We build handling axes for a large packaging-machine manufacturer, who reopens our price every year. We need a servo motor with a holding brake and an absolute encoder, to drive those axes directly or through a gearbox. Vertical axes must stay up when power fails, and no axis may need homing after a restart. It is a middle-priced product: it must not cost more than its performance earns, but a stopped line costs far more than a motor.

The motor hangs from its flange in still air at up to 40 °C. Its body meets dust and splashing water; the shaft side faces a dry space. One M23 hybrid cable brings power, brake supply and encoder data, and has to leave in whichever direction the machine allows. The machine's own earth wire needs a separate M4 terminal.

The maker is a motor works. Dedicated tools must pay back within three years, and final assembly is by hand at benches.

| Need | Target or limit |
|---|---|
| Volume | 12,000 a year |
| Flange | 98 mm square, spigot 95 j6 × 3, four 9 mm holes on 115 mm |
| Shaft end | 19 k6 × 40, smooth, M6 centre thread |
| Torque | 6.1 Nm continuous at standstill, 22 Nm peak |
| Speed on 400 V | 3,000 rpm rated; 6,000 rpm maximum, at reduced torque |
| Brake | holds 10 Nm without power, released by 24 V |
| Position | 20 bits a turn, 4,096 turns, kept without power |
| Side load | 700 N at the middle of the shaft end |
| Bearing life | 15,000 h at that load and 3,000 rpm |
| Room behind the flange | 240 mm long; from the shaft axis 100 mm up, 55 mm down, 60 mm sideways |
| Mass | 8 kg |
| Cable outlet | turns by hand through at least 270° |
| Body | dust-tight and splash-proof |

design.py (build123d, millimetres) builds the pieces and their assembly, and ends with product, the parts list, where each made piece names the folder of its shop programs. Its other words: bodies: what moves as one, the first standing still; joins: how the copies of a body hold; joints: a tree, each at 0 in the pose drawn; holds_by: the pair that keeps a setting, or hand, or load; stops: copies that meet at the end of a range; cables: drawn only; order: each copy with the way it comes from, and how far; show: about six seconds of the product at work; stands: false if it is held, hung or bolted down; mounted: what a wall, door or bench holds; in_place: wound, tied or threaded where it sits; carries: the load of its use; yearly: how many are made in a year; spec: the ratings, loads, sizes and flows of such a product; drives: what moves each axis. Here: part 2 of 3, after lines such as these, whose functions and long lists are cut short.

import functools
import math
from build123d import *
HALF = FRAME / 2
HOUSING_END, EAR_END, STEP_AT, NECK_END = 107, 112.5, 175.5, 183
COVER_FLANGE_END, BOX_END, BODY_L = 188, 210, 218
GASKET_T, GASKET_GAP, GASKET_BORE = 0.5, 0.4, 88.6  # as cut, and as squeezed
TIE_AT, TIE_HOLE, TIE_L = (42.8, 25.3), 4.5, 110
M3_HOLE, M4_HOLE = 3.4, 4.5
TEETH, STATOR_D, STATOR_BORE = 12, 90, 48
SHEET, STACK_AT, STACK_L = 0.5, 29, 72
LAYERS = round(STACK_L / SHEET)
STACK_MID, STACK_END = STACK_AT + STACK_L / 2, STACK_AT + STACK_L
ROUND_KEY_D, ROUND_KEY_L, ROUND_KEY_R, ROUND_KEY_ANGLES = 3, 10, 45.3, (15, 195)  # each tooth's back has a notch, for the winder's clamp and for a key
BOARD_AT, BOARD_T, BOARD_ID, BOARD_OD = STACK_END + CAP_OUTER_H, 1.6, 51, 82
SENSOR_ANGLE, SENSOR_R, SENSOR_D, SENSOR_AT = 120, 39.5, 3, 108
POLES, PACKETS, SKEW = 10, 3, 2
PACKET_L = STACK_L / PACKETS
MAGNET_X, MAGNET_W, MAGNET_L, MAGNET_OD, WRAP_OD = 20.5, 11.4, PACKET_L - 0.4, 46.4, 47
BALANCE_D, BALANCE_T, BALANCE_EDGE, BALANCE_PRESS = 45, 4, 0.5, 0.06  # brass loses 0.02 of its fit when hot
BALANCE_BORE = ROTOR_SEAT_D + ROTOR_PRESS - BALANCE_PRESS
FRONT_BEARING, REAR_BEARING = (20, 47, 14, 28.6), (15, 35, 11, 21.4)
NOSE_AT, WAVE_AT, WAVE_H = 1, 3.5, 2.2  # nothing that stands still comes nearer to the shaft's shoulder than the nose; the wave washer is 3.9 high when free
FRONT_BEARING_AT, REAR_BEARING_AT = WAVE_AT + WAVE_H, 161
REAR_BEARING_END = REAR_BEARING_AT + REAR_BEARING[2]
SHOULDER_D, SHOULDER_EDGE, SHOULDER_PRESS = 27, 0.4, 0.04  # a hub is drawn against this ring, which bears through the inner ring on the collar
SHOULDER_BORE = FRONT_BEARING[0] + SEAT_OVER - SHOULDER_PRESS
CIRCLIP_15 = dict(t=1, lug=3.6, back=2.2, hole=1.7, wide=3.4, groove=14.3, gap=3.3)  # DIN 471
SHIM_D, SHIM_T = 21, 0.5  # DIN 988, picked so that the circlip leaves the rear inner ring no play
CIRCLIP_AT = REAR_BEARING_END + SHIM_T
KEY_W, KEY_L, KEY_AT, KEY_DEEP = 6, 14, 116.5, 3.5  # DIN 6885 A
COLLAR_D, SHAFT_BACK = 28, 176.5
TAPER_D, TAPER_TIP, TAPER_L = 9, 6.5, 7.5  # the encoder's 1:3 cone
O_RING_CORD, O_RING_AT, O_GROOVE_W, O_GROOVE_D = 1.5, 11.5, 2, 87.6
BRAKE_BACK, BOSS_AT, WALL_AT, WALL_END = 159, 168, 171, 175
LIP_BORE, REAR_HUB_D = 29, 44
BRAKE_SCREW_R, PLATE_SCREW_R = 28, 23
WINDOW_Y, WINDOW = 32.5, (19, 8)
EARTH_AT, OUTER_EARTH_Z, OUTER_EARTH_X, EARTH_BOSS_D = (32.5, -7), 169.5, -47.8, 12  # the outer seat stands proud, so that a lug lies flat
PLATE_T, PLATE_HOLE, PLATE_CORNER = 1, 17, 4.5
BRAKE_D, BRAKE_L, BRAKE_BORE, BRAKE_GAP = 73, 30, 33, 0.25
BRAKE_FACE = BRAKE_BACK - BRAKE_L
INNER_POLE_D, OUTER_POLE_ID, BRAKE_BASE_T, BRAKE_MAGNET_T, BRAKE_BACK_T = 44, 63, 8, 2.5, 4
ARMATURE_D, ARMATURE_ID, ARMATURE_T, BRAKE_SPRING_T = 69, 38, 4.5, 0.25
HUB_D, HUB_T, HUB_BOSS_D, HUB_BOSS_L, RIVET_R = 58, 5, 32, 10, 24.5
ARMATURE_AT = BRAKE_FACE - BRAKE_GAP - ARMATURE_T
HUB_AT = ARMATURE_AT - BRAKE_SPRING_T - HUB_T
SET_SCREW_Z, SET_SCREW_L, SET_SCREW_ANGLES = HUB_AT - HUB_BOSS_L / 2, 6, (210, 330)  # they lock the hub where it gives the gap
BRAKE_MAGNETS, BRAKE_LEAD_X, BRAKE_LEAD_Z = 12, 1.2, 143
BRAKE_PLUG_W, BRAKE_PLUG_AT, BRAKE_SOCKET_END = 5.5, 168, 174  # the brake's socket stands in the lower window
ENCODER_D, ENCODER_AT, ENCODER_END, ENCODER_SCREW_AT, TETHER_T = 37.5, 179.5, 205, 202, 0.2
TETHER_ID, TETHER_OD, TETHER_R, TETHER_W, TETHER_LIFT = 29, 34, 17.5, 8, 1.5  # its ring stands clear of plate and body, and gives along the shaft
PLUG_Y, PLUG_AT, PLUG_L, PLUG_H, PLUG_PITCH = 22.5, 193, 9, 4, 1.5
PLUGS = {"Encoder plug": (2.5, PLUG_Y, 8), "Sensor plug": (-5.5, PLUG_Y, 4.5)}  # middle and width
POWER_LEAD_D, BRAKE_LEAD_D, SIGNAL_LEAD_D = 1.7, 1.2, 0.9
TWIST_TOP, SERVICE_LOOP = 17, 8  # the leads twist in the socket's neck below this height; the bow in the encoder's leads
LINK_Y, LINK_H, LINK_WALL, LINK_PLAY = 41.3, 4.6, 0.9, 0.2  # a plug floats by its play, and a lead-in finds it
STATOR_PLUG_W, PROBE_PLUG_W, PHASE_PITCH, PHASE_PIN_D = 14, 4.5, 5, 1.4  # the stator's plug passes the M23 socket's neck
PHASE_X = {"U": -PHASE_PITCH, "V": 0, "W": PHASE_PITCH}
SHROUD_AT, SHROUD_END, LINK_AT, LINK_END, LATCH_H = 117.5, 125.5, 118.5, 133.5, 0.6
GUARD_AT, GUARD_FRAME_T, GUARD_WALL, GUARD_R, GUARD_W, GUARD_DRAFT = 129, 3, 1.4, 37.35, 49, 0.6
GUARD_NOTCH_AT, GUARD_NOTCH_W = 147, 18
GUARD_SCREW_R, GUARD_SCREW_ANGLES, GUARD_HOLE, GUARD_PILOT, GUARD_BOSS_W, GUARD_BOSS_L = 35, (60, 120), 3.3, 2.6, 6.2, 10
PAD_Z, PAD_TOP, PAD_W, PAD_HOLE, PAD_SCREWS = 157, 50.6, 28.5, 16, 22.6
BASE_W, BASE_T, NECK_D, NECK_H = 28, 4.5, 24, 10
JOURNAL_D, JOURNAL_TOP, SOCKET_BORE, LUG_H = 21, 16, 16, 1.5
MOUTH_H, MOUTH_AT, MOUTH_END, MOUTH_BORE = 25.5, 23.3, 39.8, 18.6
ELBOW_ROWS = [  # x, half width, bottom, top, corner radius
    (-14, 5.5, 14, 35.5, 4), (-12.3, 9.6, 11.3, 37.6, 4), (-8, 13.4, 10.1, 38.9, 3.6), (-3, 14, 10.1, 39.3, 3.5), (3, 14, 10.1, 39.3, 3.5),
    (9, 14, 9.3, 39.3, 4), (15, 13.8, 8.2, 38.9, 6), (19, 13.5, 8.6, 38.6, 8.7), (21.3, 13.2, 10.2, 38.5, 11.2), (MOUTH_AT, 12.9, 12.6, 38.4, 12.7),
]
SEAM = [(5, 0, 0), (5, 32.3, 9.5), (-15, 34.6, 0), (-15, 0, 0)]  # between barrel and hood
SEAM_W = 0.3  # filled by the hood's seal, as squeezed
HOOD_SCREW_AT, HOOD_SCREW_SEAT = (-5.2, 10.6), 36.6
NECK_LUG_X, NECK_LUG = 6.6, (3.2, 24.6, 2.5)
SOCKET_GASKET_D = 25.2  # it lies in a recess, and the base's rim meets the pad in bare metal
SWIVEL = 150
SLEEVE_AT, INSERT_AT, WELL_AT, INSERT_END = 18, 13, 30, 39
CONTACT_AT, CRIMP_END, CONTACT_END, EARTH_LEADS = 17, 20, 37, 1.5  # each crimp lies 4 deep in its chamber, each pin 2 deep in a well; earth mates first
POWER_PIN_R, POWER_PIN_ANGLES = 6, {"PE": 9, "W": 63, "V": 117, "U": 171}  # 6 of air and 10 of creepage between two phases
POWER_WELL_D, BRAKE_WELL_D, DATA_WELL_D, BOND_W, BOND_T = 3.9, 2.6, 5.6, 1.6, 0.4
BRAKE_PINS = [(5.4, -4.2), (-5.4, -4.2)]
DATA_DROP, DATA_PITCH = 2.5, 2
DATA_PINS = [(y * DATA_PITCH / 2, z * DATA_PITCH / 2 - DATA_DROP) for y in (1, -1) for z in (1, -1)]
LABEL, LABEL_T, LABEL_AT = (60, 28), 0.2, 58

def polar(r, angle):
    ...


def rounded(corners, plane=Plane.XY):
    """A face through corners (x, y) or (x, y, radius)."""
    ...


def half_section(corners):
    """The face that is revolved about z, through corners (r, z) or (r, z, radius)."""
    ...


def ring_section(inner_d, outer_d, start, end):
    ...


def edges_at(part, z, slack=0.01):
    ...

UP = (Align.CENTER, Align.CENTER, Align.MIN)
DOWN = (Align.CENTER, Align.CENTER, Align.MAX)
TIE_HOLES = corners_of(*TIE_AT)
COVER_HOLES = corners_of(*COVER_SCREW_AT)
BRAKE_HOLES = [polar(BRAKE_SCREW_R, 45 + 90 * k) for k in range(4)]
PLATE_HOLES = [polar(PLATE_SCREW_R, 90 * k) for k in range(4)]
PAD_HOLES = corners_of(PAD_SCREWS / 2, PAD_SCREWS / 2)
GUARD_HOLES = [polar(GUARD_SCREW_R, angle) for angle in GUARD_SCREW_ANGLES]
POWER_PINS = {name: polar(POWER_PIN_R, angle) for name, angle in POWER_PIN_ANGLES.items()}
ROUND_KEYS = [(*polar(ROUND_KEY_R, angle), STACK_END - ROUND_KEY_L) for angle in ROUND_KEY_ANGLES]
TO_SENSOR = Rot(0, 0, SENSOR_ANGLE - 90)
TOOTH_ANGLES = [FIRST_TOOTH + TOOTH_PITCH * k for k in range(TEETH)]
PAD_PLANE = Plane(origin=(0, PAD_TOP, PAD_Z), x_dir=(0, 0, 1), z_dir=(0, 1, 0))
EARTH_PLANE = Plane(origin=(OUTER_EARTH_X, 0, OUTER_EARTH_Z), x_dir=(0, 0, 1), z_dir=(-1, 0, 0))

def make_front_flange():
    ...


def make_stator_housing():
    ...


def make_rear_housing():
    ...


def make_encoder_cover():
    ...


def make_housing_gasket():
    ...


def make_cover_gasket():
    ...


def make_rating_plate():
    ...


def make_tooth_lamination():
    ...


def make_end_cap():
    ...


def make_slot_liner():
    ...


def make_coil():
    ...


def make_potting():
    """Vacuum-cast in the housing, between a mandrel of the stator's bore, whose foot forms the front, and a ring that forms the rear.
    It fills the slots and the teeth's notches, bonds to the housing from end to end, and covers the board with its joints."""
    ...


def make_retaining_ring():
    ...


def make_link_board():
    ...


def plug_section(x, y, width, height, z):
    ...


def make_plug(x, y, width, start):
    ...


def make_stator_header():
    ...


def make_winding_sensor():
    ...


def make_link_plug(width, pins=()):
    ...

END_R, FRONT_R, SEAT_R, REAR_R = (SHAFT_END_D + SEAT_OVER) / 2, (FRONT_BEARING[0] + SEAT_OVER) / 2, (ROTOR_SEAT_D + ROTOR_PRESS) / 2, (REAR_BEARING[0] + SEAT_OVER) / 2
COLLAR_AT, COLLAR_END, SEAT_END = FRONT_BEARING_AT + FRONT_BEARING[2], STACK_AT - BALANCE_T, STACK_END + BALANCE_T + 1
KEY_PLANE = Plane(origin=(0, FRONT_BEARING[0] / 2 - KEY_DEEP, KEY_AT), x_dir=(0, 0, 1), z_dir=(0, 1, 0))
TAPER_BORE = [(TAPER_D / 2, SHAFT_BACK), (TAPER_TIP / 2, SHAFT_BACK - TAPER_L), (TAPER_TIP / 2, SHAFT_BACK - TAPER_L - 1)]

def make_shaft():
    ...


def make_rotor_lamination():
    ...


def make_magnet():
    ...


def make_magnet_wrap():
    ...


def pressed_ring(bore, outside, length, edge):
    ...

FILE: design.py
def make_balance_ring():
    return pressed_ring(BALANCE_BORE, BALANCE_D, BALANCE_T, BALANCE_EDGE)


def make_shoulder_ring():
    return pressed_ring(SHOULDER_BORE, SHOULDER_D, FRONT_BEARING_AT, SHOULDER_EDGE)


# ---- Bought: bearings, clips, key and screws

def ball_track(bore, outside, width, play=0):
    with BuildPart() as track:
        with Locations((0, 0, width / 2)):
            Torus((bore + outside) / 4, 0.14 * (outside - bore) + play)
    return track.part


def make_inner_ring(bore, outside, width, ring):
    with BuildPart() as inner:
        revolve(half_section([(bore / 2, 0, 0.5), (ring / 2, 0), (ring / 2, width), (bore / 2, width, 0.5)]), Axis.Z)
        add(ball_track(bore, outside, width, play=0.03), mode=Mode.SUBTRACT)
    return inner.part


def make_outer_ring(bore, outside, width, ring):
    seal, land = ring / 2 + 0.1, outside / 2 - (outside - bore) / 8
    with BuildPart() as outer:  # with its seals and its balls
        add(ball_track(bore, outside, width))
        revolve(half_section([(seal, 0.3), (land, 0.3), (land, 0), (outside / 2, 0, 0.5), (outside / 2, width, 0.5), (land, width), (land, width - 0.3), (seal, width - 0.3)]), Axis.Z)
    return outer.part


def make_wave_washer():
    thick = 0.6
    wave = (WAVE_H - thick) / 2
    turns = [math.radians(10 * k) for k in range(36)]
    rims = [Edge.make_spline([(r * math.cos(a), r * math.sin(a), wave + wave * math.cos(3 * a)) for a in turns], periodic=True) for r in (19.6, 23.1)]
    with BuildPart() as washer:
        extrude(Face.make_surface_from_curves(*rims), amount=thick, dir=(0, 0, 1))
    return washer.part


def make_circlip(t, lug, back, hole, wide, groove, gap):
    inner, across = groove / 2, (gap + wide) / 2
    down = math.sqrt((inner + lug - hole) ** 2 - across**2)
    with BuildPart() as clip:
        with BuildSketch() as flat:
            with Locations((0, 0.2 * back)):
                Circle(inner + 0.8 * back)
            with Locations((-across, -0.6 * inner), (across, -0.6 * inner)):
                Rectangle(wide, inner + lug, align=(Align.CENTER, Align.MAX))
            Circle(inner + lug, mode=Mode.INTERSECT)
            Circle(inner, mode=Mode.SUBTRACT)
            Rectangle(gap, inner + 2 * lug, align=(Align.CENTER, Align.MAX), mode=Mode.SUBTRACT)
            fillet(flat.vertices(), 0.15 * back)
            with Locations((-across, -down), (across, -down)):
                Circle(hole / 2, mode=Mode.SUBTRACT)
        extrude(amount=t)
    return clip.part


def make_shim():
    with BuildPart() as shim:
        revolve(ring_section(REAR_BEARING[0] + 0.06, SHIM_D, 0, SHIM_T), Axis.Z)
    return shim.part


def make_key():
    with BuildPart() as key:
        with BuildSketch():
            SlotOverall(KEY_L, KEY_W)
        extrude(amount=KEY_W)
        chamfer(edges_at(key, 0) + edges_at(key, KEY_W), 0.3)
    return key.part


def make_round_key():
    with BuildPart() as key:
        Cylinder(ROUND_KEY_D / 2, ROUND_KEY_L, align=UP)
        chamfer(key.edges().filter_by(GeomType.CIRCLE), 0.3)
    return key.part


def make_screw(d, length, head_d, head_h, socket, crown=0.3):
    with BuildPart() as screw:
        revolve(half_section([(0, -length), (0.38 * d, -length), (d / 2, 0.12 * d - length), (d / 2, 0), (head_d / 2, 0), (head_d / 2, head_h, crown), (0, head_h)]), Axis.Z)
        with BuildSketch(Plane.XY.offset(head_h)):
            RegularPolygon(socket / 2, 6, major_radius=False)
        extrude(amount=-0.6 * head_h, mode=Mode.SUBTRACT)
    return screw.part


def make_set_screw():
    with BuildPart() as screw:
        revolve(half_section([(0, -SET_SCREW_L), (1.55, -SET_SCREW_L), (2, 0.45 - SET_SCREW_L), (2, 0), (0, 0)]), Axis.Z)
        with BuildSketch():
            RegularPolygon(1, 6, major_radius=False)
        extrude(amount=-2.3, mode=Mode.SUBTRACT)
    return screw.part


def make_tapping_screw(d=2.9, length=13):
    with BuildPart() as screw:
        revolve(half_section([(0, -length), (0.1 * d, -length), (d / 2, 0.8 * d - length), (d / 2, 0), (0.95 * d, 0), (0.95 * d, 0.83 * d, 1), (0, 0.83 * d)]), Axis.Z)
        with Locations((0, 0, 0.83 * d)):
            for turn in (0, 90):
                Box(d, 0.2 * d, 0.5 * d, rotation=(0, 0, turn), align=DOWN, mode=Mode.SUBTRACT)
    return screw.part


def make_o_ring(bore):
    with BuildPart() as ring:
        Torus((bore + O_RING_CORD) / 2, O_RING_CORD / 2)
    return ring.part


LUG_T, LUG_END, LUG_TUBE, LOCK_T, CLAMP_T = 0.8, 12, 3.4, 0.9, 1


def make_earth_lug():
    with BuildPart() as lug:
        with BuildSketch():
            Circle(4)
            with Locations((4, 0)):
                Rectangle(8, LUG_TUBE - 0.6)
            Circle(2.15, mode=Mode.SUBTRACT)
        extrude(amount=LUG_T)
        with BuildSketch(Plane.YZ.offset(LUG_END)):
            with Locations((0, LUG_TUBE / 2)):
                Circle(LUG_TUBE / 2)
                Circle(LUG_TUBE / 2 - LUG_T + 0.05, mode=Mode.SUBTRACT)
        extrude(amount=-5)
    return lug.part


def make_lock_washer():
    with BuildPart() as washer:
        revolve(ring_section(4.1, 7.6, 0, LOCK_T), Axis.Z, 350)
    return washer.part


def make_earth_clamp():
    with BuildPart() as clamp:  # a cupped washer, which keeps the wire under the screw
        revolve(half_section([(2.15, 0), (5.5, 0), (5.5, 0.5), (4.3, CLAMP_T), (2.15, CLAMP_T)]), Axis.Z)
    return clamp.part


# ---- Bought: permanent magnet brake

BRAKE_BASE_AT = BRAKE_BACK - BRAKE_BASE_T
POLE_END = BRAKE_BASE_AT - BRAKE_MAGNET_T
BRAKE_TAP = 6
RIVETS = [polar(RIVET_R, 60 * k) for k in range(6)]  # every second one holds the spring to the hub, the others to the armature


def make_brake_base():
    with BuildPart() as base:  # base plate and inner pole; its pilot centres it and clamps the bearing's outer ring
        revolve(half_section([(BRAKE_BORE / 2, BRAKE_FACE), (INNER_POLE_D / 2, BRAKE_FACE), (INNER_POLE_D / 2, BRAKE_BASE_AT), (BRAKE_D / 2, BRAKE_BASE_AT),
                              (BRAKE_D / 2, BRAKE_BACK - 1), (BRAKE_D / 2 - 1, BRAKE_BACK), (REAR_BEARING[1] / 2 - 0.02, BRAKE_BACK),
                              (REAR_BEARING[1] / 2 - 0.02, REAR_BEARING_AT - 0.4), (REAR_BEARING[1] / 2 - 0.4, REAR_BEARING_AT), (LIP_BORE / 2, REAR_BEARING_AT),
                              (LIP_BORE / 2, BRAKE_BASE_AT - 7), (BRAKE_BORE / 2, BRAKE_BASE_AT - 9)]), Axis.Z)
        with Locations(*[(x, y, BRAKE_BACK) for x, y in BRAKE_HOLES]):
            Cylinder(2, BRAKE_TAP + 1, align=DOWN, mode=Mode.SUBTRACT)  # M4
    return base.part


def make_brake_magnet():
    with BuildPart() as magnet:
        revolve(ring_section(INNER_POLE_D + 4, BRAKE_D - 2, POLE_END, BRAKE_BASE_AT), Axis.Z, 0.85 * 360 / BRAKE_MAGNETS)
    return magnet.part


def make_brake_pole():
    back = POLE_END - BRAKE_BACK_T
    with BuildPart() as pole:
        revolve(half_section([(OUTER_POLE_ID / 2, BRAKE_FACE), (BRAKE_D / 2 - 1, BRAKE_FACE), (BRAKE_D / 2, BRAKE_FACE + 1), (BRAKE_D / 2, POLE_END),
                              (INNER_POLE_D / 2 + 0.8, POLE_END), (INNER_POLE_D / 2 + 0.8, back), (OUTER_POLE_ID / 2, back)]), Axis.Z)
        with Locations((0, -BRAKE_D / 2, BRAKE_LEAD_Z)):
            Box(2 * BRAKE_LEAD_X + 4, BRAKE_D - OUTER_POLE_ID + 4, 3, mode=Mode.SUBTRACT)
    return pole.part


def make_brake_coil():
    with BuildPart() as coil:  # potted, with the outlet of its two leads
        revolve(ring_section(INNER_POLE_D, OUTER_POLE_ID, BRAKE_FACE + 1, POLE_END - BRAKE_BACK_T), Axis.Z)
        with Locations((0, 1.5 - BRAKE_D / 2, BRAKE_LEAD_Z)):
            Box(2 * BRAKE_LEAD_X + 4, 6, 3, align=(Align.CENTER, Align.MIN, Align.CENTER))
    return coil.part


def make_brake_socket():
    with BuildPart() as socket:
        with Locations((0, -WINDOW_Y, BRAKE_BACK)):
            Box(BRAKE_PLUG_W + 2, PLUG_H + 1.8, BRAKE_SOCKET_END - BRAKE_BACK, align=UP)
        extrude(plug_section(0, -WINDOW_Y, BRAKE_PLUG_W + 0.1, PLUG_H + 0.1, BRAKE_PLUG_AT), amount=PLUG_L, dir=(0, 0, 1), mode=Mode.SUBTRACT)
    return socket.part


SET_SCREW_PLACES = [Rot(0, 0, angle) * Pos(FRONT_R + SET_SCREW_L, 0, SET_SCREW_Z) * Rot(0, 90, 0) for angle in SET_SCREW_ANGLES]


def make_brake_hub():
    bore, front, back = FRONT_R + 0.005, HUB_AT - HUB_BOSS_L, HUB_AT + HUB_T
    with BuildPart() as hub:  # its boss points away from the magnet body, where a key reaches the set screws
        revolve(half_section([(bore + 0.5, front), (HUB_BOSS_D / 2, front, 0.5), (HUB_BOSS_D / 2, HUB_AT), (HUB_D / 2, HUB_AT, 0.5), (HUB_D / 2, back),
                              (bore, back), (bore, front + 0.5)]), Axis.Z)
        with Locations((0, FRONT_BEARING[0] / 2, front)):
            Box(KEY_W, 5.6, back - front, align=UP, mode=Mode.SUBTRACT)
        with Locations(*SET_SCREW_PLACES):
            Cylinder(2, SET_SCREW_L + 1, align=DOWN, mode=Mode.SUBTRACT)  # M4
        with Locations(*[(x, y, HUB_AT) for x, y in RIVETS[1::2]]):
            Cylinder(3.5, HUB_T, align=UP, mode=Mode.SUBTRACT)
        with Locations(*[(x, y, ARMATURE_AT) for x, y in RIVETS[::2]]):
            Cylinder(1.5, BRAKE_SPRING_T, align=DOWN)
            Cylinder(2.8, 1.2, align=UP)
    return hub.part


def make_brake_spring():
    with BuildPart() as spring:
        revolve(ring_section(ARMATURE_ID + 2, HUB_D, HUB_AT + HUB_T, ARMATURE_AT), Axis.Z)
        with Locations(*[(x, y, ARMATURE_AT) for x, y in RIVETS]):
            Cylinder(1.5, BRAKE_SPRING_T, align=DOWN, mode=Mode.SUBTRACT)
    return spring.part


def make_brake_armature():
    with BuildPart() as armature:
        revolve(ring_section(ARMATURE_ID, ARMATURE_D, ARMATURE_AT, ARMATURE_AT + ARMATURE_T), Axis.Z)
        with Locations(*[(x, y, ARMATURE_AT) for x, y in RIVETS[::2]]):
            Cylinder(3.5, ARMATURE_T, align=UP, mode=Mode.SUBTRACT)
        with Locations(*[(x, y, HUB_AT + HUB_T) for x, y in RIVETS[1::2]]):
            Cylinder(1.5, BRAKE_SPRING_T, align=UP)
            Cylinder(2.8, 1.2, align=DOWN)
    return armature.part


# ---- The guard under the rear housing's roof: it holds the two plugs, and keeps their leads off the brake

def guard_cone(r):
    """All that lies inside a face of the guard which begins at the radius r."""
    with BuildPart() as cone:
        with BuildSketch(Plane.XY.offset(GUARD_AT)):
            Circle(r)
        extrude(amount=WALL_AT - GUARD_AT, taper=GUARD_DRAFT)
    return cone.part


def make_lead_guard():
    notch = GUARD_NOTCH_W / 2
    with BuildPart() as bosses:
        with BuildSketch(Plane.XY.offset(WALL_AT)):
            for angle in GUARD_SCREW_ANGLES:
                with PolarLocations(GUARD_SCREW_R + 3, 1, angle):
                    SlotCenterToCenter(6, GUARD_BOSS_W)
        extrude(amount=-GUARD_BOSS_L, taper=1)
    with BuildPart() as guard:
        with BuildSketch(Plane.XY.offset(GUARD_AT)):
            with Locations((0, GUARD_R)):
                Rectangle(GUARD_W, 24)
        extrude(amount=WALL_AT - GUARD_AT, taper=2.5)
        add(guard_cone(GUARD_R), mode=Mode.SUBTRACT)
        add(bosses.part)
        add(guard_cone(GUARD_R + GUARD_WALL), mode=Mode.INTERSECT)
        with BuildSketch(Plane.XZ):  # way for the leads and the stator's plug
            add(rounded([(-notch - 1, WALL_AT + 1), (-notch, GUARD_NOTCH_AT, 2), (notch, GUARD_NOTCH_AT, 2), (notch + 1, WALL_AT + 1)]))
        extrude(amount=-HALF, mode=Mode.SUBTRACT)
        with BuildSketch(Plane.XY.offset(GUARD_AT)):  # a frame for each plug
            for turn, width in ((Rot(0, 0, 0), STATOR_PLUG_W), (TO_SENSOR, PROBE_PLUG_W)):
                with Locations(turn * Pos(0, LINK_Y + LINK_H / 2 + LINK_PLAY + 1)):
                    RectangleRounded(width + 2 * LINK_PLAY + 2, 9, 0.5, align=(Align.CENTER, Align.MAX))
                with Locations(turn * Pos(0, LINK_Y)):
                    Rectangle(width + 2 * LINK_PLAY, LINK_H + 2 * LINK_PLAY, mode=Mode.SUBTRACT)
            Circle(GUARD_R + GUARD_WALL / 2, mode=Mode.SUBTRACT)
        extrude(amount=GUARD_FRAME_T, taper=GUARD_DRAFT)
        with Locations(*[(x, y, WALL_AT) for x, y in GUARD_HOLES]):
            Cone(GUARD_PILOT / 2 - 0.1, GUARD_PILOT / 2, GUARD_BOSS_L, align=DOWN, mode=Mode.SUBTRACT)
    return guard.part


# ---- Encoder, with the plate that screens it from the brake

PLATE_END = WALL_END + PLATE_T
PLATE_OUTLINE = [(*polar(PLATE_SCREW_R + PLATE_CORNER * math.sqrt(2), 90 * k), PLATE_CORNER) for k in range(4)]
STUB_D = 10


def make_shield_plate():
    with BuildPart() as plate:
        extrude(rounded(PLATE_OUTLINE), amount=PLATE_T, dir=(0, 0, 1))
        Hole(PLATE_HOLE / 2)
        with Locations(*PLATE_HOLES):
            Hole(M3_HOLE / 2)
    return plate.part


def make_encoder_body():
    foot, ring, back = PLATE_END + TETHER_T, PLATE_END + TETHER_LIFT, PLUG_AT + PLUG_L
    root, bend, toe = TETHER_ID / 2 + 0.5, TETHER_R - TETHER_T, PLATE_SCREW_R + 3.5
    to_plate = [(root, ring), (bend, ring), (bend, PLATE_END), (toe, PLATE_END), (toe, foot), (TETHER_R, foot), (TETHER_R, ring + TETHER_T), (root, ring + TETHER_T)]
    to_body = [(root, ring), (TETHER_R, ring), (TETHER_R, ENCODER_AT), (bend, ENCODER_AT), (bend, ring + TETHER_T), (root, ring + TETHER_T)]
    with BuildPart() as body:
        revolve(half_section([(STUB_D / 2 + 0.05, ENCODER_AT), (ENCODER_D / 2, ENCODER_AT, 0.5), (ENCODER_D / 2, ENCODER_END, 1.5), (6, ENCODER_END), (STUB_D / 2 + 0.05, ENCODER_END - 1)]), Axis.Z)
        revolve(ring_section(TETHER_ID, TETHER_OD, ring, ring + TETHER_T), Axis.Z)  # tether of spring steel: a ring with two feet, and between them two tabs to the body
        for side in (1, -1):
            for tab, plane in ((to_plate, Plane.XZ), (to_body, Plane.YZ)):
                extrude(rounded([(side * x, z) for x, z in tab], plane), amount=TETHER_W / 2, both=True)
        with Locations(*[(x, y, PLATE_END) for x, y in PLATE_HOLES[::2]]):
            Cylinder(M3_HOLE / 2, TETHER_T, align=UP, mode=Mode.SUBTRACT)
        with Locations((-0.6, PLUG_Y - 1.5, ENCODER_END - 1.5)):  # two keyed sockets
            Box(17, 9.4, 7, align=DOWN)
        for x, y, width in PLUGS.values():
            extrude(plug_section(x, y, width + 0.1, PLUG_H + 0.1, back), amount=PLUG_L, dir=(0, 0, -1), mode=Mode.SUBTRACT)
    return body.part


def make_encoder_shaft():
    with BuildPart() as stub:
        revolve(half_section([(2.1, SHAFT_BACK - TAPER_L), *reversed(TAPER_BORE[:2]), (TAPER_D / 2, ENCODER_AT - 1), (STUB_D / 2 + 1.5, ENCODER_AT - 1),
                              (STUB_D / 2 + 1.5, ENCODER_AT - 0.05), (STUB_D / 2, ENCODER_AT - 0.05), (STUB_D / 2, ENCODER_SCREW_AT), (2.1, ENCODER_SCREW_AT)]), Axis.Z)
    return stub.part


# ---- Bought: M23 angled socket

SWIVEL_SEAL_AT, SWIVEL_GROOVE_D = 13, 18.7
KEEPER_AT, KEEPER_T, KEEPER_D, KEEPER_ANGLE = 7.1, 1.4, 22, 126  # the hood's collar hooks into the neck
MOUTH_AXIS = Axis((0, 0, MOUTH_H), (1, 0, 0))


def mouth_section(corners):
    """The face that is revolved about the mouth's axis, through corners (x, r)."""
    return rounded([(c[0], c[1] + MOUTH_H, *c[2:]) for c in corners], Plane.XZ)


def make_socket_gasket():
    with BuildPart() as gasket:
        with BuildSketch():
            Circle(SOCKET_GASKET_D / 2)
            Circle(PAD_HOLE / 2 + 1.6, mode=Mode.SUBTRACT)
        extrude(amount=GASKET_T)
    return gasket.part


def make_socket_base():
    journal = JOURNAL_D / 2
    with BuildPart() as base:
        with BuildSketch(Plane.XY.offset(-GASKET_GAP)):
            RectangleRounded(BASE_W, BASE_W, 3)
        extrude(amount=BASE_T + GASKET_GAP)
        fillet(edges_at(base, BASE_T) + edges_at(base, -GASKET_GAP), 0.4)
        Cylinder(SOCKET_GASKET_D / 2 + 0.4, GASKET_GAP, align=DOWN, mode=Mode.SUBTRACT)
        with Locations((NECK_LUG_X, 0, BASE_T)):
            Box(*NECK_LUG, align=UP)
        revolve(half_section([(0, BASE_T), (NECK_D / 2 + 1, BASE_T), (NECK_D / 2 + 1, BASE_T + 1.2, 0.5), (NECK_D / 2, BASE_T + 1.6), (NECK_D / 2, NECK_H), (journal, NECK_H),
                              (journal, JOURNAL_TOP, 0.5), (0, JOURNAL_TOP)]), Axis.Z)
        revolve(ring_section(SWIVEL_GROOVE_D, NECK_D, SWIVEL_SEAL_AT - 1, SWIVEL_SEAL_AT + 1), Axis.Z, mode=Mode.SUBTRACT)
        revolve(ring_section(KEEPER_D - 0.2, BASE_W, KEEPER_AT - 0.1, KEEPER_AT + KEEPER_T + 0.05), Axis.Z, mode=Mode.SUBTRACT)
        revolve(ring_section(SOCKET_BORE + 1, JOURNAL_D - 1, JOURNAL_TOP, JOURNAL_TOP + LUG_H).rotate(Axis.Z, -10), Axis.Z, 20)  # stop
        Hole(SOCKET_BORE / 2)
        with Locations(*PAD_HOLES):
            Hole(1.6)
    return base.part


def elbow_body(rows):
    return Solid.make_loft([rounded([(half, low, r), (half, high, r), (-half, high, r), (-half, low, r)], Plane.YZ.offset(x)).outer_wire() for x, half, low, high, r in rows])


@functools.cache
def elbow_shell():
    """Barrel and hood as one."""
    bore = JOURNAL_D / 2 + 0.05
    with BuildPart() as shell:
        add(elbow_body(ELBOW_ROWS))
        revolve(ring_section(NECK_D, NECK_D + 2.6, KEEPER_AT, NECK_H + 1.5).rotate(Axis.Z, -KEEPER_ANGLE / 2), Axis.Z, KEEPER_ANGLE)
        revolve(mouth_section([(MOUTH_AT - 1, 0), (MOUTH_AT - 1, 11.5), (MOUTH_AT + 1.1, 11.5), (MOUTH_AT + 1.1, 0)]), MOUTH_AXIS)
        revolve(half_section([(0, 0), (NECK_D / 2 + 0.15, 0), (NECK_D / 2 + 0.15, NECK_H + 0.05), (bore, NECK_H + 0.05), (bore, 19), (0, 19)]), Axis.Z, mode=Mode.SUBTRACT)
        revolve(ring_section(KEEPER_D, NECK_D + 1, KEEPER_AT, KEEPER_AT + KEEPER_T).rotate(Axis.Z, -KEEPER_ANGLE / 2 + 4), Axis.Z, KEEPER_ANGLE - 8)
        with BuildSketch(Plane.XZ):
            add(rounded([(-10.5, 18, 1), (16, 18, 1), (16, 36, 1), (-10.5, 36, 5)]))
        extrude(amount=8.2, both=True, mode=Mode.SUBTRACT)
        revolve(mouth_section([(INSERT_AT, 0), (INSERT_AT, MOUTH_BORE / 2), (SLEEVE_AT, MOUTH_BORE / 2), (SLEEVE_AT, 10.5), (MOUTH_END, 10.5), (MOUTH_END, 0)]), MOUTH_AXIS, mode=Mode.SUBTRACT)
        revolve(ring_section(SOCKET_BORE + 1, JOURNAL_D + 1, JOURNAL_TOP + 0.1, JOURNAL_TOP + LUG_H).rotate(Axis.Z, SWIVEL + 10), Axis.Z, 340 - 2 * SWIVEL)  # stop
        with Locations(*[(HOOD_SCREW_AT[0], side * HOOD_SCREW_AT[1], HOOD_SCREW_SEAT) for side in (1, -1)]):
            Cylinder(1.25, 9, align=DOWN, mode=Mode.SUBTRACT)  # M2.5
        with BuildSketch(Plane.XY.offset(HOOD_SCREW_SEAT)):  # the screws' pockets, open to the sides
            with Locations(*[(HOOD_SCREW_AT[0], side * (HOOD_SCREW_AT[1] + 3)) for side in (1, -1)]):
                SlotCenterToCenter(6, 6, rotation=90)
        extrude(amount=5, mode=Mode.SUBTRACT)
        with Locations((-10.3, 3.7, 37.3), (-10.3, -3.7, 37.3)):
            Cylinder(1.9, 3, align=UP, mode=Mode.SUBTRACT)
    return shell.part


def barrel_side(seam):
    """All that lies on the barrel's side of the seam, which is so wide."""
    with BuildPart() as side:
        extrude(rounded([(x + seam, z and z + seam, r) for x, z, r in SEAM], Plane.XZ), amount=BASE_W, both=True)
        with Locations((0, 0, NECK_H)):
            Cylinder(NECK_D / 2 - 0.1 + seam, JOURNAL_TOP + 0.8 + seam - NECK_H, align=UP)
    return side.part


def make_socket_barrel():
    with BuildPart() as barrel:
        add(elbow_shell())
        add(barrel_side(0), mode=Mode.INTERSECT)
    return barrel.part


def make_socket_hood():
    with BuildPart() as hood:
        add(elbow_shell())
        add(barrel_side(SEAM_W), mode=Mode.SUBTRACT)
    return hood.part


def make_hood_seal():
    with BuildPart() as seal:  # one closed loop, over the back, down both sides and round the barrel's collar
        add(elbow_shell())
        add(barrel_side(SEAM_W), mode=Mode.INTERSECT)
        add(barrel_side(0), mode=Mode.SUBTRACT)
    return seal.part


MOUTH_SEAL_AT, MOUTH_SEAL_W = MOUTH_AT + 1.75, 1.3


def make_socket_sleeve():
    thread = [point for k in range(6) for point in ((28.4 + k, 10.9), (28.8 + k, 11.5), (29 + k, 11.5))]  # M23 x 1
    with BuildPart() as sleeve:
        revolve(mouth_section([(SLEEVE_AT, MOUTH_BORE / 2), (SLEEVE_AT, 10.5), (MOUTH_SEAL_AT + MOUTH_SEAL_W / 2, 10.5), (MOUTH_SEAL_AT + MOUTH_SEAL_W / 2, 11.3), (27, 11.3), (27.3, 10.9), *thread,
                               (34.6, 10.5), (MOUTH_END - 0.4, 10.5), (MOUTH_END, 10.1), (MOUTH_END, MOUTH_BORE / 2 + 0.4), (MOUTH_END - 0.4, MOUTH_BORE / 2)]), MOUTH_AXIS)
        with BuildSketch(Plane.YZ.offset(26.8)):  # flats for the quick-lock plug
            with Locations((0, MOUTH_H)):
                with PolarLocations(11.7, 3):
                    Rectangle(2, 5)
        extrude(amount=8, mode=Mode.SUBTRACT)
    return sleeve.part


def make_socket_insert():
    contacts = ((2, list(POWER_PINS.values())), (1, BRAKE_PINS + DATA_PINS))
    wells = ((POWER_WELL_D, list(POWER_PINS.values())), (BRAKE_WELL_D, BRAKE_PINS), (DATA_WELL_D, [(0, -DATA_DROP)]))
    across = Plane.YZ.shift_origin((0, 0, MOUTH_H))
    with BuildPart() as insert:
        with BuildSketch(across.offset(INSERT_AT)):
            Circle(MOUTH_BORE / 2)
            for d, pins in contacts:
                with Locations(*pins):
                    Circle(d / 2, mode=Mode.SUBTRACT)
        extrude(amount=INSERT_END - INSERT_AT)
        with BuildSketch(across.offset(INSERT_AT)):  # chambers for the crimps, and the slit for the earth contact's tongue
            for d, pins in contacts:
                with Locations(*pins):
                    Circle(d / 2 + 0.35)
            with PolarLocations(POWER_PIN_R + 2, 1, POWER_PIN_ANGLES["PE"]):
                Rectangle(4, BOND_T)
        extrude(amount=CRIMP_END - INSERT_AT, mode=Mode.SUBTRACT)
        with BuildSketch(across.offset(WELL_AT)):  # wells for the plug's towers, and its key
            for d, pins in wells:
                with Locations(*pins):
                    Circle(d / 2)
            with Locations((0, -MOUTH_BORE / 2)):
                Rectangle(2.4, 4)
        extrude(amount=INSERT_END - WELL_AT, mode=Mode.SUBTRACT)
    return insert.part


def make_contact(d, end=CONTACT_END):
    with BuildPart() as contact:  # along z, from its crimp barrel
        revolve(half_section([(0, CONTACT_AT), (d / 2 + 0.35, CONTACT_AT), (d / 2 + 0.35, CRIMP_END), (d / 2, CRIMP_END), (d / 2, end, 0.4 * d), (0, end)]), Axis.Z)
    return contact.part


def make_earth_contact():
    with BuildPart() as contact:
        add(make_contact(2, CONTACT_END + EARTH_LEADS))
        with Locations((0, 0, CRIMP_END)):  # a sprung tongue bears on the bare sleeve, and earths hood and barrel
            Box(MOUTH_BORE / 2 - POWER_PIN_R + 0.03, BOND_T, BOND_W, align=(Align.MIN, Align.CENTER, Align.MAX))
    return contact.part


# ---- Places

MOTOR = Location(Plane(origin=(0, 0, HALF), x_dir=(0, -1, 0), z_dir=(-1, 0, 0)))
SOCKET = MOTOR * Location(PAD_PLANE.offset(GASKET_GAP))
OUTER_EARTH = MOTOR * Location(EARTH_PLANE)
INNER_EARTH = MOTOR * Pos(*EARTH_AT, WALL_END)
TOOTH_PLACES = [MOTOR * Rot(0, 0, angle) * Pos(0, 0, STACK_MID) for angle in TOOTH_ANGLES]
PACKET_PLACES = [MOTOR * Rot(0, 0, SKEW * (k - 1)) * Pos(0, 0, STACK_AT + k * PACKET_L) for k in range(PACKETS)]
MAGNET_PLACES = [place * Rot(0, 0, 360 * k / POLES) * Pos(0, 0, (PACKET_L - MAGNET_L) / 2) for place in PACKET_PLACES for k in range(POLES)]
PACKET_LAYERS = LAYERS // PACKETS
BOTH_WAYS = (Rot(0, 0, 0), Rot(180, 0, 0))
SQUEEZE = (GASKET_T - GASKET_GAP) / 2
ALONG_MOUTH = Rot(0, 90, 0)


def in_insert(pin):
    return SOCKET * Pos(0, pin[0], MOUTH_H + pin[1]) * ALONG_MOUTH


if __name__ == "__main__":
    tooth_lamination, end_cap, slot_liner, coil, retaining_ring = make_tooth_lamination(), make_end_cap(), make_slot_liner(), make_coil(), make_retaining_ring()
    rotor_lamination, magnet, balance_ring, brake_magnet = make_rotor_lamination(), make_magnet(), make_balance_ring(), make_brake_magnet()
    tie_screw, cover_screw, socket_screw, hood_screw = make_screw(4, TIE_L, 7, 2.8, 2.5), make_screw(3, 10, 5.5, 2, 2), make_screw(3, 10, 5.5, 2.4, 2, 0.8), make_screw(2.5, 8, 4.5, 2, 1.5, 0.6)
    brake_screw, plate_screw, set_screw, guard_screw = make_screw(4, 22, 7, 4, 3), make_screw(3, 6, 5.5, 3, 2.5), make_set_screw(), make_tapping_screw()
    power_contact, signal_contact, round_key = make_contact(2), make_contact(1), make_round_key()
    assembly = Compound(children=[
        MOTOR * make_front_flange(),  # Front flange-1
        MOTOR * Pos(0, 0, O_RING_AT) * make_o_ring(87),  # Flange seal-1
        MOTOR * make_stator_housing(),  # Stator housing-1
        MOTOR * Pos(0, 0, HOUSING_END - SQUEEZE) * make_housing_gasket(),  # Housing gasket-1
        MOTOR * make_rear_housing(),  # Rear housing-1
        *[MOTOR * Pos(x, y, EAR_END) * tie_screw for x, y in TIE_HOLES],  # Tie screw
        MOTOR * Pos(0, 0, NECK_END - SQUEEZE) * make_cover_gasket(),  # Cover gasket-1
        MOTOR * make_encoder_cover(),  # Encoder cover-1
        *[MOTOR * Pos(x, y, COVER_FLANGE_END) * cover_screw for x, y in COVER_HOLES],  # Cover screw
        MOTOR * Location(Plane(origin=(-HALF, 0, LABEL_AT), x_dir=(0, 0, 1), z_dir=(-1, 0, 0))) * make_rating_plate(),  # Rating plate-1
        *[place * Pos(0, 0, SHEET * k - STACK_L / 2) * tooth_lamination for place in TOOTH_PLACES for k in range(LAYERS)],  # Tooth lamination
        *[place * way * slot_liner for place in TOOTH_PLACES for way in BOTH_WAYS],  # Slot liner
        *[place * way * Pos(0, 0, STACK_L / 2) * end_cap for place in TOOTH_PLACES for way in BOTH_WAYS],  # End cap
        *[place * coil for place in TOOTH_PLACES],  # Coil
        *[MOTOR * Pos(0, 0, STACK_MID) * way * Pos(0, 0, STACK_L / 2) * retaining_ring for way in BOTH_WAYS],  # Retaining ring
        MOTOR * TO_SENSOR * make_winding_sensor(),  # Winding sensor-1
        MOTOR * Pos(0, 0, BOARD_AT) * make_link_board(),  # Link board-1
        MOTOR * make_stator_header(),  # Stator header-1
        *[MOTOR * Pos(*place) * round_key for place in ROUND_KEYS],  # Stator key
        MOTOR * make_potting(),  # Potting-1
        MOTOR * make_shaft(),  # Shaft-1

        *[place * Pos(0, 0, SHEET * k) * rotor_lamination for place in PACKET_PLACES for k in range(PACKET_LAYERS)],  # Rotor lamination
        *[place * magnet for place in MAGNET_PLACES],  # Magnet
        MOTOR * Pos(0, 0, STACK_AT) * make_magnet_wrap(),  # Magnet wrap-1
        *[MOTOR * Pos(0, 0, z) * balance_ring for z in (COLLAR_END, STACK_END)],  # Balance ring
        MOTOR * make_shoulder_ring(),  # Shoulder ring-1
        MOTOR * Pos(0, 0, WAVE_AT) * make_wave_washer(),  # Wave washer-1
        MOTOR * Pos(0, 0, FRONT_BEARING_AT) * make_inner_ring(*FRONT_BEARING),  # Front bearing inner ring-1
        MOTOR * Pos(0, 0, FRONT_BEARING_AT) * make_outer_ring(*FRONT_BEARING),  # Front bearing outer ring-1
        MOTOR * Pos(0, 0, REAR_BEARING_AT) * make_inner_ring(*REAR_BEARING),  # Rear bearing inner ring-1
        MOTOR * Pos(0, 0, REAR_BEARING_AT) * make_outer_ring(*REAR_BEARING),  # Rear bearing outer ring-1
        MOTOR * Pos(0, 0, REAR_BEARING_END) * make_shim(),  # Bearing shim-1
        MOTOR * Pos(0, 0, CIRCLIP_AT) * make_circlip(**CIRCLIP_15),  # Circlip-1
        MOTOR * Location(KEY_PLANE) * make_key(),  # Brake key-1
        *[MOTOR * place * set_screw for place in SET_SCREW_PLACES],  # Set screw
        MOTOR * make_brake_hub(),  # Brake hub-1
        MOTOR * make_brake_spring(),  # Brake spring-1
        MOTOR * make_brake_armature(),  # Brake armature-1
        MOTOR * make_brake_base(),  # Brake base-1
        *[MOTOR * Rot(0, 0, 360 * k / BRAKE_MAGNETS) * brake_magnet for k in range(BRAKE_MAGNETS)],  # Brake magnet
        MOTOR * make_brake_pole(),  # Brake outer pole-1
        MOTOR * make_brake_coil(),  # Brake coil-1
        MOTOR * make_brake_socket(),  # Brake socket-1
        MOTOR * make_plug(0, -WINDOW_Y, BRAKE_PLUG_W, BRAKE_PLUG_AT),  # Brake plug-1
        MOTOR * make_lead_guard(),  # Lead guard-1
        *[MOTOR * Pos(x, y, WALL_END) * guard_screw for x, y in GUARD_HOLES],  # Guard screw
        MOTOR * make_link_plug(STATOR_PLUG_W, PHASE_X.values()),  # Stator plug-1
        MOTOR * TO_SENSOR * make_link_plug(PROBE_PLUG_W),  # Probe plug-1
        *[MOTOR * Pos(x, y, WALL_END) * brake_screw for x, y in BRAKE_HOLES],  # Brake screw
        MOTOR * Pos(0, 0, WALL_END) * make_shield_plate(),  # Shield plate-1
        *[MOTOR * Pos(x, y, PLATE_END + TETHER_T * (k % 2 == 0)) * plate_screw for k, (x, y) in enumerate(PLATE_HOLES)],  # Plate screw
        MOTOR * make_encoder_body(),  # Encoder body-1
        MOTOR * make_encoder_shaft(),  # Encoder shaft-1
        MOTOR * Pos(0, 0, ENCODER_SCREW_AT) * make_screw(4, 40, 7, 4, 3),  # Encoder screw-1
        MOTOR * make_plug(*PLUGS["Encoder plug"], PLUG_AT),  # Encoder plug-1
        MOTOR * make_plug(*PLUGS["Sensor plug"], PLUG_AT),  # Sensor plug-1
        INNER_EARTH * Rot(0, 0, 90) * make_earth_lug(),  # Earth lug-1
        INNER_EARTH * Pos(0, 0, LUG_T) * make_lock_washer(),  # Lock washer-1
        INNER_EARTH * Pos(0, 0, LUG_T + LOCK_T) * make_screw(4, 8, 7, 4, 3),  # Lug screw-1
        OUTER_EARTH * make_earth_clamp(),  # Earth clamp-1
        OUTER_EARTH * Pos(0, 0, CLAMP_T) * make_screw(4, 8, 7.6, 2.2, 2.5, 1.8),  # Earth screw-1
        SOCKET * Pos(0, 0, -GASKET_GAP - SQUEEZE) * make_socket_gasket(),  # Socket gasket-1
        SOCKET * make_socket_base(),  # Socket base-1
        *[SOCKET * Pos(x, y, BASE_T) * socket_screw for x, y in PAD_HOLES],  # Socket screw
        SOCKET * Pos(0, 0, SWIVEL_SEAL_AT) * make_o_ring(18.5),  # Swivel seal-1
        SOCKET * make_socket_barrel(),  # Socket barrel-1
        SOCKET * make_socket_hood(),  # Socket hood-1
        SOCKET * make_hood_seal(),  # Hood seal-1
        *[SOCKET * Pos(HOOD_SCREW_AT[0], side * HOOD_SCREW_AT[1], HOOD_SCREW_SEAT) * hood_screw for side in (1, -1)],  # Hood screw
        SOCKET * make_socket_sleeve(),  # Socket sleeve-1
        SOCKET * Pos(MOUTH_SEAL_AT, 0, MOUTH_H) * ALONG_MOUTH * make_o_ring(21),  # Mouth seal-1
        SOCKET * make_socket_insert(),  # Socket insert-1
        in_insert(POWER_PINS["PE"]) * Rot(0, 0, 90 + POWER_PIN_ANGLES["PE"]) * make_earth_contact(),  # Earth contact-1
        *[in_insert(POWER_PINS[phase]) * power_contact for phase in PHASE_X],  # Power contact
        *[in_insert(pin) * signal_contact for pin in BRAKE_PINS + DATA_PINS],  # Signal contact
    ])


# ---- Product

FROM_REAR, FROM_FRONT, FROM_ABOVE, FROM_BEHIND = [-1, 0, 0], [1, 0, 0], [0, 0, 1], [0, 1, 0]
BLACK, NATURAL = "#262422 paint", "#b99c6b plastic"
BRAKE_BODY = "permanent magnet holding brake 10 N m, 24 V 18 W, magnet body 73 x 30"
BRAKE_ROTOR = "permanent magnet holding brake 10 N m, armature with spring and hub, bore 20"
ENCODER = "absolute multiturn encoder 20 + 12 bit, SIL2, 7 to 12 V, 37.5 x 26, cone 1:3"
M23 = "M23 hybrid socket, angled, rotatable, 630 V 30 A, 4 + 2 + 4 contacts"


def copies(name, count, first=1):
    return [f"{name}-{k}" for k in range(first, first + count)]


def at(x, y, z):
    return list((MOTOR * Pos(x, y, z)).position)


def way(x, y, z):
    return list((Vector(at(x, y, z)) - MOTOR.position).normalized())


def put(names, side, travel):
    return {"put": [names] if isinstance(names, str) else names, "from": side, "travel": travel}


def made(folder, material, finish):
    return {"folder": folder, "material": material, "finish": finish}


def bought(name, material, finish, **more):
    return {"bought": name, "material": material, "finish": finish, **more}


def male(d, pitch, length):
    return [{"male": True, "d": d, "pitch": pitch, "from": [0, 0, 0], "to": [0, 0, -length]}]


def female(d, pitch, places, z, depth):
    return [{"male": False, "d": d, "pitch": pitch, "from": [x, y, z], "to": [x, y, z - depth]} for x, y in places]


def lead(d, finish, *stops):
    """A wire through stops (body, place, direction), in the motor's coordinates."""
    return {"d": d, "finish": finish, "through": [[body, at(*place), way(*direction)] for body, place, direction in stops]}


def from_contact(pin, x, z, turn_at, foot):
    """The first stops of a lead: from its contact round the elbow, and down the neck at (x, z), where it is free to twist, to the height foot."""
    base = PAD_TOP + GASKET_GAP
    height = base + MOUTH_H + pin[1]
    return [("elbow", (pin[0], height, PAD_Z + CONTACT_AT), (0, 0, -1)), ("elbow", (pin[0], height, PAD_Z + turn_at), (0, 0, -1)),
            ("elbow", (x, base + TWIST_TOP, z), (0, -1, 0)), ("frame", (x, foot, z), (0, -1, 0))]


def phase_lead(phase, finish):
    x = PHASE_X[phase]  # it comes down the neck, and runs on the guard to its plug
    return lead(POWER_LEAD_D, finish, *from_contact(POWER_PINS[phase], 0.5 * x, PAD_Z - 3.5, 9, LINK_Y + 7),
                ("frame", (0.75 * x, LINK_Y, PAD_Z - 10.5), (0.025 * x, 0, -1)), ("frame", (x, LINK_Y, LINK_END), (0, 0, -1)))


def brake_lead(pin, finish):
    side = math.copysign(1, pin[0])
    r, x = 32 + 0.7 * side, side * BRAKE_LEAD_X  # its slack lies round the encoder, from the upper window to the lower
    return lead(BRAKE_LEAD_D, finish, *from_contact(pin, side * 5.2, PAD_Z + 3, 11.5, 45),
                ("frame", (-3.2 + 0.7 * side, WINDOW_Y + 2, WALL_AT + 3), (-0.1, -0.15, 1)),
                *[("frame", (*polar(r, angle), NECK_END - 2.2), (*polar(1, angle + 90), 0)) for angle in (112, 145, 180, 215, 250)],
                ("frame", (x, -WINDOW_Y, BRAKE_PLUG_AT + PLUG_L), (0.2, 0, -1)))


def coil_lead(finish, side):
    """From the brake's coil to its own socket."""
    x, outlet = side * BRAKE_LEAD_X, 1.5 - BRAKE_D / 2
    return lead(BRAKE_LEAD_D, finish, ("frame", (x, outlet, BRAKE_LEAD_Z), (0, -1, 0)), ("frame", (x, outlet - 5, BRAKE_LEAD_Z + 6), (0, 0, 1)),
                ("frame", (x, outlet - 5, BRAKE_BACK - 1), (0, 0, 1)), ("frame", (x, -WINDOW_Y - PLUG_H / 2 - 0.9, BRAKE_BACK + 5), (0, 1, 0)))


def to_plug(x, window_x, rise=0):
    """The last stops of a lead: through the window, and in a bow that lets the plug be drawn."""
    return [("frame", (window_x, WINDOW_Y - rise, WALL_AT + 2), (0, -0.3, 1)), ("frame", (x - SERVICE_LOOP, PLUG_Y + 3.5, NECK_END), (0, -0.4, 1)),
            ("frame", (x, PLUG_Y, PLUG_AT), (0, 0, 1))]


def encoder_lead(pin, finish, pole):
    x, rise = pin[0], pin[1] + DATA_DROP
    return lead(SIGNAL_LEAD_D, finish, *from_contact(pin, x, PAD_Z + 3.5 - rise, 12, 44), *to_plug(PLUGS["Encoder plug"][0] + pole * PLUG_PITCH, x + 0.5, rise))


def sensor_lead(finish, side):
    x = PLUGS["Sensor plug"][0] + side * PLUG_PITCH / 2
    return lead(SIGNAL_LEAD_D, finish, ("frame", (*polar(LINK_Y, SENSOR_ANGLE - side), LINK_END), (0, 0, 1)),
                ("frame", (*polar(39.7, 110 - side), GUARD_NOTCH_AT + 4), (0.5, 0.15, 1)), ("frame", (x - 1, 38.5, BRAKE_BACK + 4), (0.25, -0.45, 1)), *to_plug(x, x))


def tooth_steps(k):
    turn = Rot(0, 0, TOOTH_ANGLES[k])
    return [*[put(name, FROM_REAR, 10) for name in copies("Tooth lamination", LAYERS, k * LAYERS + 1)],
            put(f"End cap-{2 * k + 1}", FROM_REAR, 15), put(f"End cap-{2 * k + 2}", FROM_FRONT, 15),
            *[put(f"Slot liner-{2 * k + n}", way(*(turn * Pos(0, side)).position), 15) for n, side in ((1, 1), (2, -1))],
            {"put": [f"Coil-{k + 1}"], "in_place": "wound"}]


def packet_steps(k):
    return [put(name, FROM_REAR, 10) for name in copies("Rotor lamination", PACKET_LAYERS, k * PACKET_LAYERS + 1)]


def outward(place, axis):
    return list((place * Pos(*axis)).position - place.position)


ROTOR_LAMINATIONS = copies("Rotor lamination", LAYERS)
BRAKE_TURNING = ["Brake hub-1", "Brake spring-1", "Brake armature-1"]
BRAKE_STANDING = ["Brake base-1", *copies("Brake magnet", BRAKE_MAGNETS), "Brake outer pole-1", "Brake coil-1", "Brake socket-1"]
HOOD = ["Socket hood-1", "Hood seal-1", "Socket sleeve-1", "Mouth seal-1", "Socket insert-1", "Earth contact-1", *copies("Power contact", 3), *copies("Signal contact", 6)]
SET_SCREW_THREADS = [{"male": False, "d": 4, "pitch": 0.7, "from": list(place.position), "to": list((place * Pos(0, 0, -SET_SCREW_L)).position)} for place in SET_SCREW_PLACES]

product = {
    "name": "Synchronous servo motor, 98 mm frame, 6.1 N m, with brake and multiturn encoder",
    "yearly": 12000,
    "pieces": {
        "Front flange": made("front_flange", "aluminium A380", BLACK),  # spigot and mounting face are masked and stay bright
        "Stator housing": made("stator_housing", "aluminium 6063-T6", BLACK),
        "Rear housing": made("rear_housing", "aluminium A380", BLACK),
        "Encoder cover": made("encoder_cover", "aluminium A380", BLACK),
        "Housing gasket": made("housing_gasket", "rubber FKM", "black rubber"),
        "Cover gasket": made("cover_gasket", "rubber FKM", "black rubber"),
        "Rating plate": made("rating_plate", "PET", "silver plastic"),
        "Tooth lamination": made("tooth_lamination", "electrical steel M400-50A", "steel"),
        "Slot liner": made("slot_liner", "aramid paper", "#efe6cf plastic"),  # calendered, class 220
        "End cap": made("end_cap", "PPS-GF40", NATURAL),
        "Retaining ring": made("retaining_ring", "PPS-GF40", NATURAL),
        "Lead guard": made("lead_guard", "PPS-GF40", NATURAL),
        "Link board": made("link_board", "FR4", "green plastic"),
        "Shaft": made("shaft", "alloy steel 42CrMo4", "bright steel"),
        "Rotor lamination": made("rotor_lamination", "electrical steel M400-50A", "steel"),
        "Balance ring": made("balance_ring", "brass C360", "brass"),
        "Shield plate": made("shield_plate", "galvanised steel DX51D", "zinc steel"),
        "Shoulder ring": made("shoulder_ring", "steel C45", "bright steel"),
        "Coil": bought("enamelled copper wire 0.85, grade 2, class 200, 9.2 m, with two ferrules", "copper", "copper", grams=48),
        "Potting": bought("epoxy potting resin, class F", "epoxy resin", "clear", grams=100),
        "Winding sensor": bought("PT1000 temperature probe in an insulating sleeve 3 x 8.5, with a keyed socket, 2 poles", "PPS", "white plastic", grams=0.5),
        "Probe plug": bought("keyed blind-mate crimp plug with panel latch, 2 poles, pitch 1.5", "PA46", "white plastic", grams=0.4),
        "Stator header": bought("keyed blind-mate pin header, 3 poles, pitch 5, 630 V 20 A, 150 C", "PA46", "black plastic", grams=1.3),
        "Stator plug": bought("keyed blind-mate crimp plug with panel latch, 3 poles, pitch 5, 630 V 20 A, 150 C", "PA46", "black plastic", grams=1.8),
        "Brake plug": bought("keyed crimp plug, 2 poles, pitch 2.4, 3 A", "PA6", "white plastic", grams=0.3),
        "Magnet": bought("magnet N38UH, loaf 11.4 x 2.7 x 23.6", "neodymium", "nickel", grams=5),
        "Magnet wrap": bought("glass fibre banding tape 0.3, resin-bonded", "glass fibre", "#c9b26b plastic", grams=6),
        "Front bearing inner ring": {"bought": "BEARING 6204"},
        "Front bearing outer ring": {"bought": "BEARING 6204"},
        "Rear bearing inner ring": {"bought": "BEARING 6202"},
        "Rear bearing outer ring": {"bought": "BEARING 6202"},
        "Wave washer": bought("wave spring washer for bearing 6204, 46.2 x 39.2 x 0.6, 90 N", "spring steel", "bright steel", grams=2.3, flexible=True),
        "Circlip": bought("shaft circlip DIN 471 15 x 1, groove 14.3 x 1.1", "spring steel", "blackened spring steel", grams=0.7),
        "Brake key": bought("parallel key DIN6885 A 6 x 6 x 14, steel C45", "steel C45", "bright steel", grams=3.6),
        "Bearing shim": bought("shim ring 15 x 21 x 0.5, steel, DIN 988", "steel strip, cold rolled", "steel", grams=0.7),
        "Brake hub": bought(BRAKE_ROTOR, "steel", "bright steel", grams=125, threads=SET_SCREW_THREADS),
        "Brake spring": bought(BRAKE_ROTOR, "spring steel", "blackened spring steel", grams=3),
        "Brake armature": bought(BRAKE_ROTOR, "steel", "blackened steel", grams=89),
        "Brake base": bought(BRAKE_BODY, "steel", "zinc steel", grams=348, threads=female(4, 0.7, BRAKE_HOLES, BRAKE_BACK, BRAKE_TAP + 1)),
        "Brake magnet": bought(BRAKE_BODY, "neodymium", "nickel", grams=2.9),
        "Brake outer pole": bought(BRAKE_BODY, "steel", "zinc steel", grams=207),
        "Brake coil": bought(BRAKE_BODY, "copper", "copper", grams=150),
        "Brake socket": bought(BRAKE_BODY, "PA6", "white plastic", grams=0.8),
        "Encoder body": bought(ENCODER, "aluminium", "aluminium", grams=75),
        "Encoder shaft": bought(ENCODER, "stainless steel", "bright steel", grams=15),
        "Encoder plug": bought("keyed crimp plug, 4 poles, pitch 1.5", "PA6", "white plastic", grams=0.4),
        "Sensor plug": bought("keyed crimp plug, 2 poles, pitch 1.5", "PA6", "white plastic", grams=0.2),
        "Socket base": bought(M23, "zinc", BLACK, grams=30),
        "Socket barrel": bought(M23, "zinc", BLACK, grams=34, threads=female(2.5, 0.45, [(HOOD_SCREW_AT[0], s * HOOD_SCREW_AT[1]) for s in (1, -1)], HOOD_SCREW_SEAT - 3, 6)),
        "Socket hood": bought(M23, "zinc", BLACK, grams=63),
        "Socket sleeve": bought(M23, "brass", "chrome", grams=17),
        "Socket insert": bought(M23, "PBT-GF30", "#d9601a plastic", grams=8),
        "Power contact": bought(M23, "brass", "gold", grams=0.7),
        "Earth contact": bought(M23, "brass", "gold", grams=0.7),
        "Signal contact": bought(M23, "brass", "gold", grams=0.2),
        "Hood seal": bought(M23, "rubber FKM", "black rubber", grams=0.4),
        "Mouth seal": bought(M23, "rubber FKM", "black rubber", grams=0.2),
        "Socket gasket": bought("flat gasket for M23 socket flange 19.2 x 25.2 x 0.5", "rubber FKM", "black rubber", grams=0.2),
        "Swivel seal": {"bought": "ORING 18.5x1.5", "material": "rubber FKM"},
        "Flange seal": {"bought": "ORING 87x1.5", "material": "rubber FKM"},
        "Tie screw": bought("tie screw M4x110, class 10.9, low head as DIN 7984", "steel", "blackened steel", grams=11.5, threads=male(4, 0.7, TIE_L)),
        "Cover screw": bought("low head cap screw DIN 7984 M3x10", "steel", "blackened steel", grams=0.9, threads=male(3, 0.5, 10)),
        "Socket screw": bought("cheese head screw ISO 14580 M3x10", "steel", "blackened steel", grams=0.9, threads=male(3, 0.5, 10)),
        "Hood screw": bought("cheese head screw ISO 14580 M2.5x8", "steel", "blackened steel", grams=0.5, threads=male(2.5, 0.45, 8)),
        "Brake screw": {"bought": "ISO4762 M4x22"},
        "Plate screw": {"bought": "ISO4762 M3x6"},
        "Encoder screw": {"bought": "ISO4762 M4x40"},
        "Lug screw": {"bought": "ISO4762 M4x8"},
        "Earth screw": {"bought": "ISO7380 M4x8"},
        "Stator key": {"bought": "ISO2338 3x10"},
        "Set screw": {"bought": "ISO4026 M4x6"},
        "Guard screw": {"bought": "TAPPING 2.9x13"},
        "Earth lug": bought("bare ring terminal 1 mm2, M4", "copper, tinned", "tin", grams=0.6),
        "Lock washer": bought("spring lock washer M4, DIN 127 B, 4.1 x 7.6 x 0.9", "spring steel", "zinc steel", grams=0.2),
        "Earth clamp": bought("terminal clamp washer M4, 11 x 1", "steel", "zinc steel", grams=0.6),
    },
    "bodies": {
        "frame": ["Front flange-1"],
        "rotor": ["Shaft-1", *ROTOR_LAMINATIONS, *copies("Magnet", POLES * PACKETS), "Magnet wrap-1", *copies("Balance ring", 2), "Front bearing inner ring-1",
                  "Rear bearing inner ring-1", "Shoulder ring-1", "Bearing shim-1", "Circlip-1", "Brake key-1", *copies("Set screw", 2), *BRAKE_TURNING, "Encoder shaft-1", "Encoder screw-1"],
        "elbow": ["Socket barrel-1", *HOOD, *copies("Hood screw", 2)],
    },
    "joins": [
        # The laminations carry bonding varnish, and are baked into stacks
        *[[f"Tooth lamination-{k}", f"Tooth lamination-{k + 1}", "glue"] for k in range(1, TEETH * LAYERS) if k % LAYERS],
        *[[f"Rotor lamination-{k}", f"Rotor lamination-{k + 1}", "glue"] for k in range(1, LAYERS) if k % PACKET_LAYERS],
        *[[f"Coil-{k // 2 + 1}", f"End cap-{k + 1}", "tie"] for k in range(2 * TEETH)],
        *[[name, "Link board-1", "solder"] for name in (*copies("Coil", TEETH), "Stator header-1")],
        *[[name, "Potting-1", "glue"] for name in (*copies("Coil", TEETH), *copies("Retaining ring", 2), *copies("Stator key", 2), "Winding sensor-1", "Stator housing-1")],
        *[[name, "Shaft-1", "press"] for name in (*ROTOR_LAMINATIONS, *copies("Balance ring", 2), "Shoulder ring-1", "Front bearing inner ring-1", "Rear bearing inner ring-1")],
        *[[f"Magnet-{k + 1}", f"Rotor lamination-{k // POLES * PACKET_LAYERS + PACKET_LAYERS // 2}", "glue"] for k in range(POLES * PACKETS)],
        *[[name, "Magnet wrap-1", "glue"] for name in copies("Magnet", POLES * PACKETS)],
        ["Circlip-1", "Shaft-1", "snap"],  # it is sprung into its groove with pliers
        *[[name, pole, "glue"] for name in copies("Brake magnet", BRAKE_MAGNETS) for pole in ("Brake base-1", "Brake outer pole-1")],
        ["Brake socket-1", "Brake base-1", "glue"],
        *[[name, "Lead guard-1", "snap"] for name in ("Stator plug-1", "Probe plug-1")],
        ["Rating plate-1", "Stator housing-1", "glue"],
    ],
    "joints": [
        {"name": "shaft", "type": "hinge", "on": "frame", "moves": "rotor", "at": at(0, 0, 0), "axis": [1, 0, 0]},
        {"name": "swivel", "type": "hinge", "on": "frame", "moves": "elbow", "at": at(0, PAD_TOP + SWIVEL_SEAL_AT, PAD_Z), "axis": [0, 0, 1], "range": [-SWIVEL, SWIVEL],
         "holds_by": ["Swivel seal-1", "Socket barrel-1"]},
    ],
    "stops": [{"joint": "swivel", "at": end, "between": ["Socket barrel-1", "Socket base-1"]} for end in (-SWIVEL, SWIVEL)],
    # 196 turns a phase and 0.68 mWb a pole give 79 V at 1,000 rpm and 1.31 N m an ampere, with 2.2 ohm between two leads.
    # Warm, it gives 6.2 N m at 5.07 A and 22 N m at 21.6 A. Rated is the torque at standstill. More turns would endanger the drive's DC link at
    # 6,000 rpm, which is the limit of rotor, bearings and brake. On 400 V the drive weakens the field from about 5,000 rpm, sooner under load.
    "drives": [{"joint": "shaft", "by": ["Coil-1", "Magnet-1"], "rated": 6.1, "peak": 22, "speed": 36000, "brake": True}],
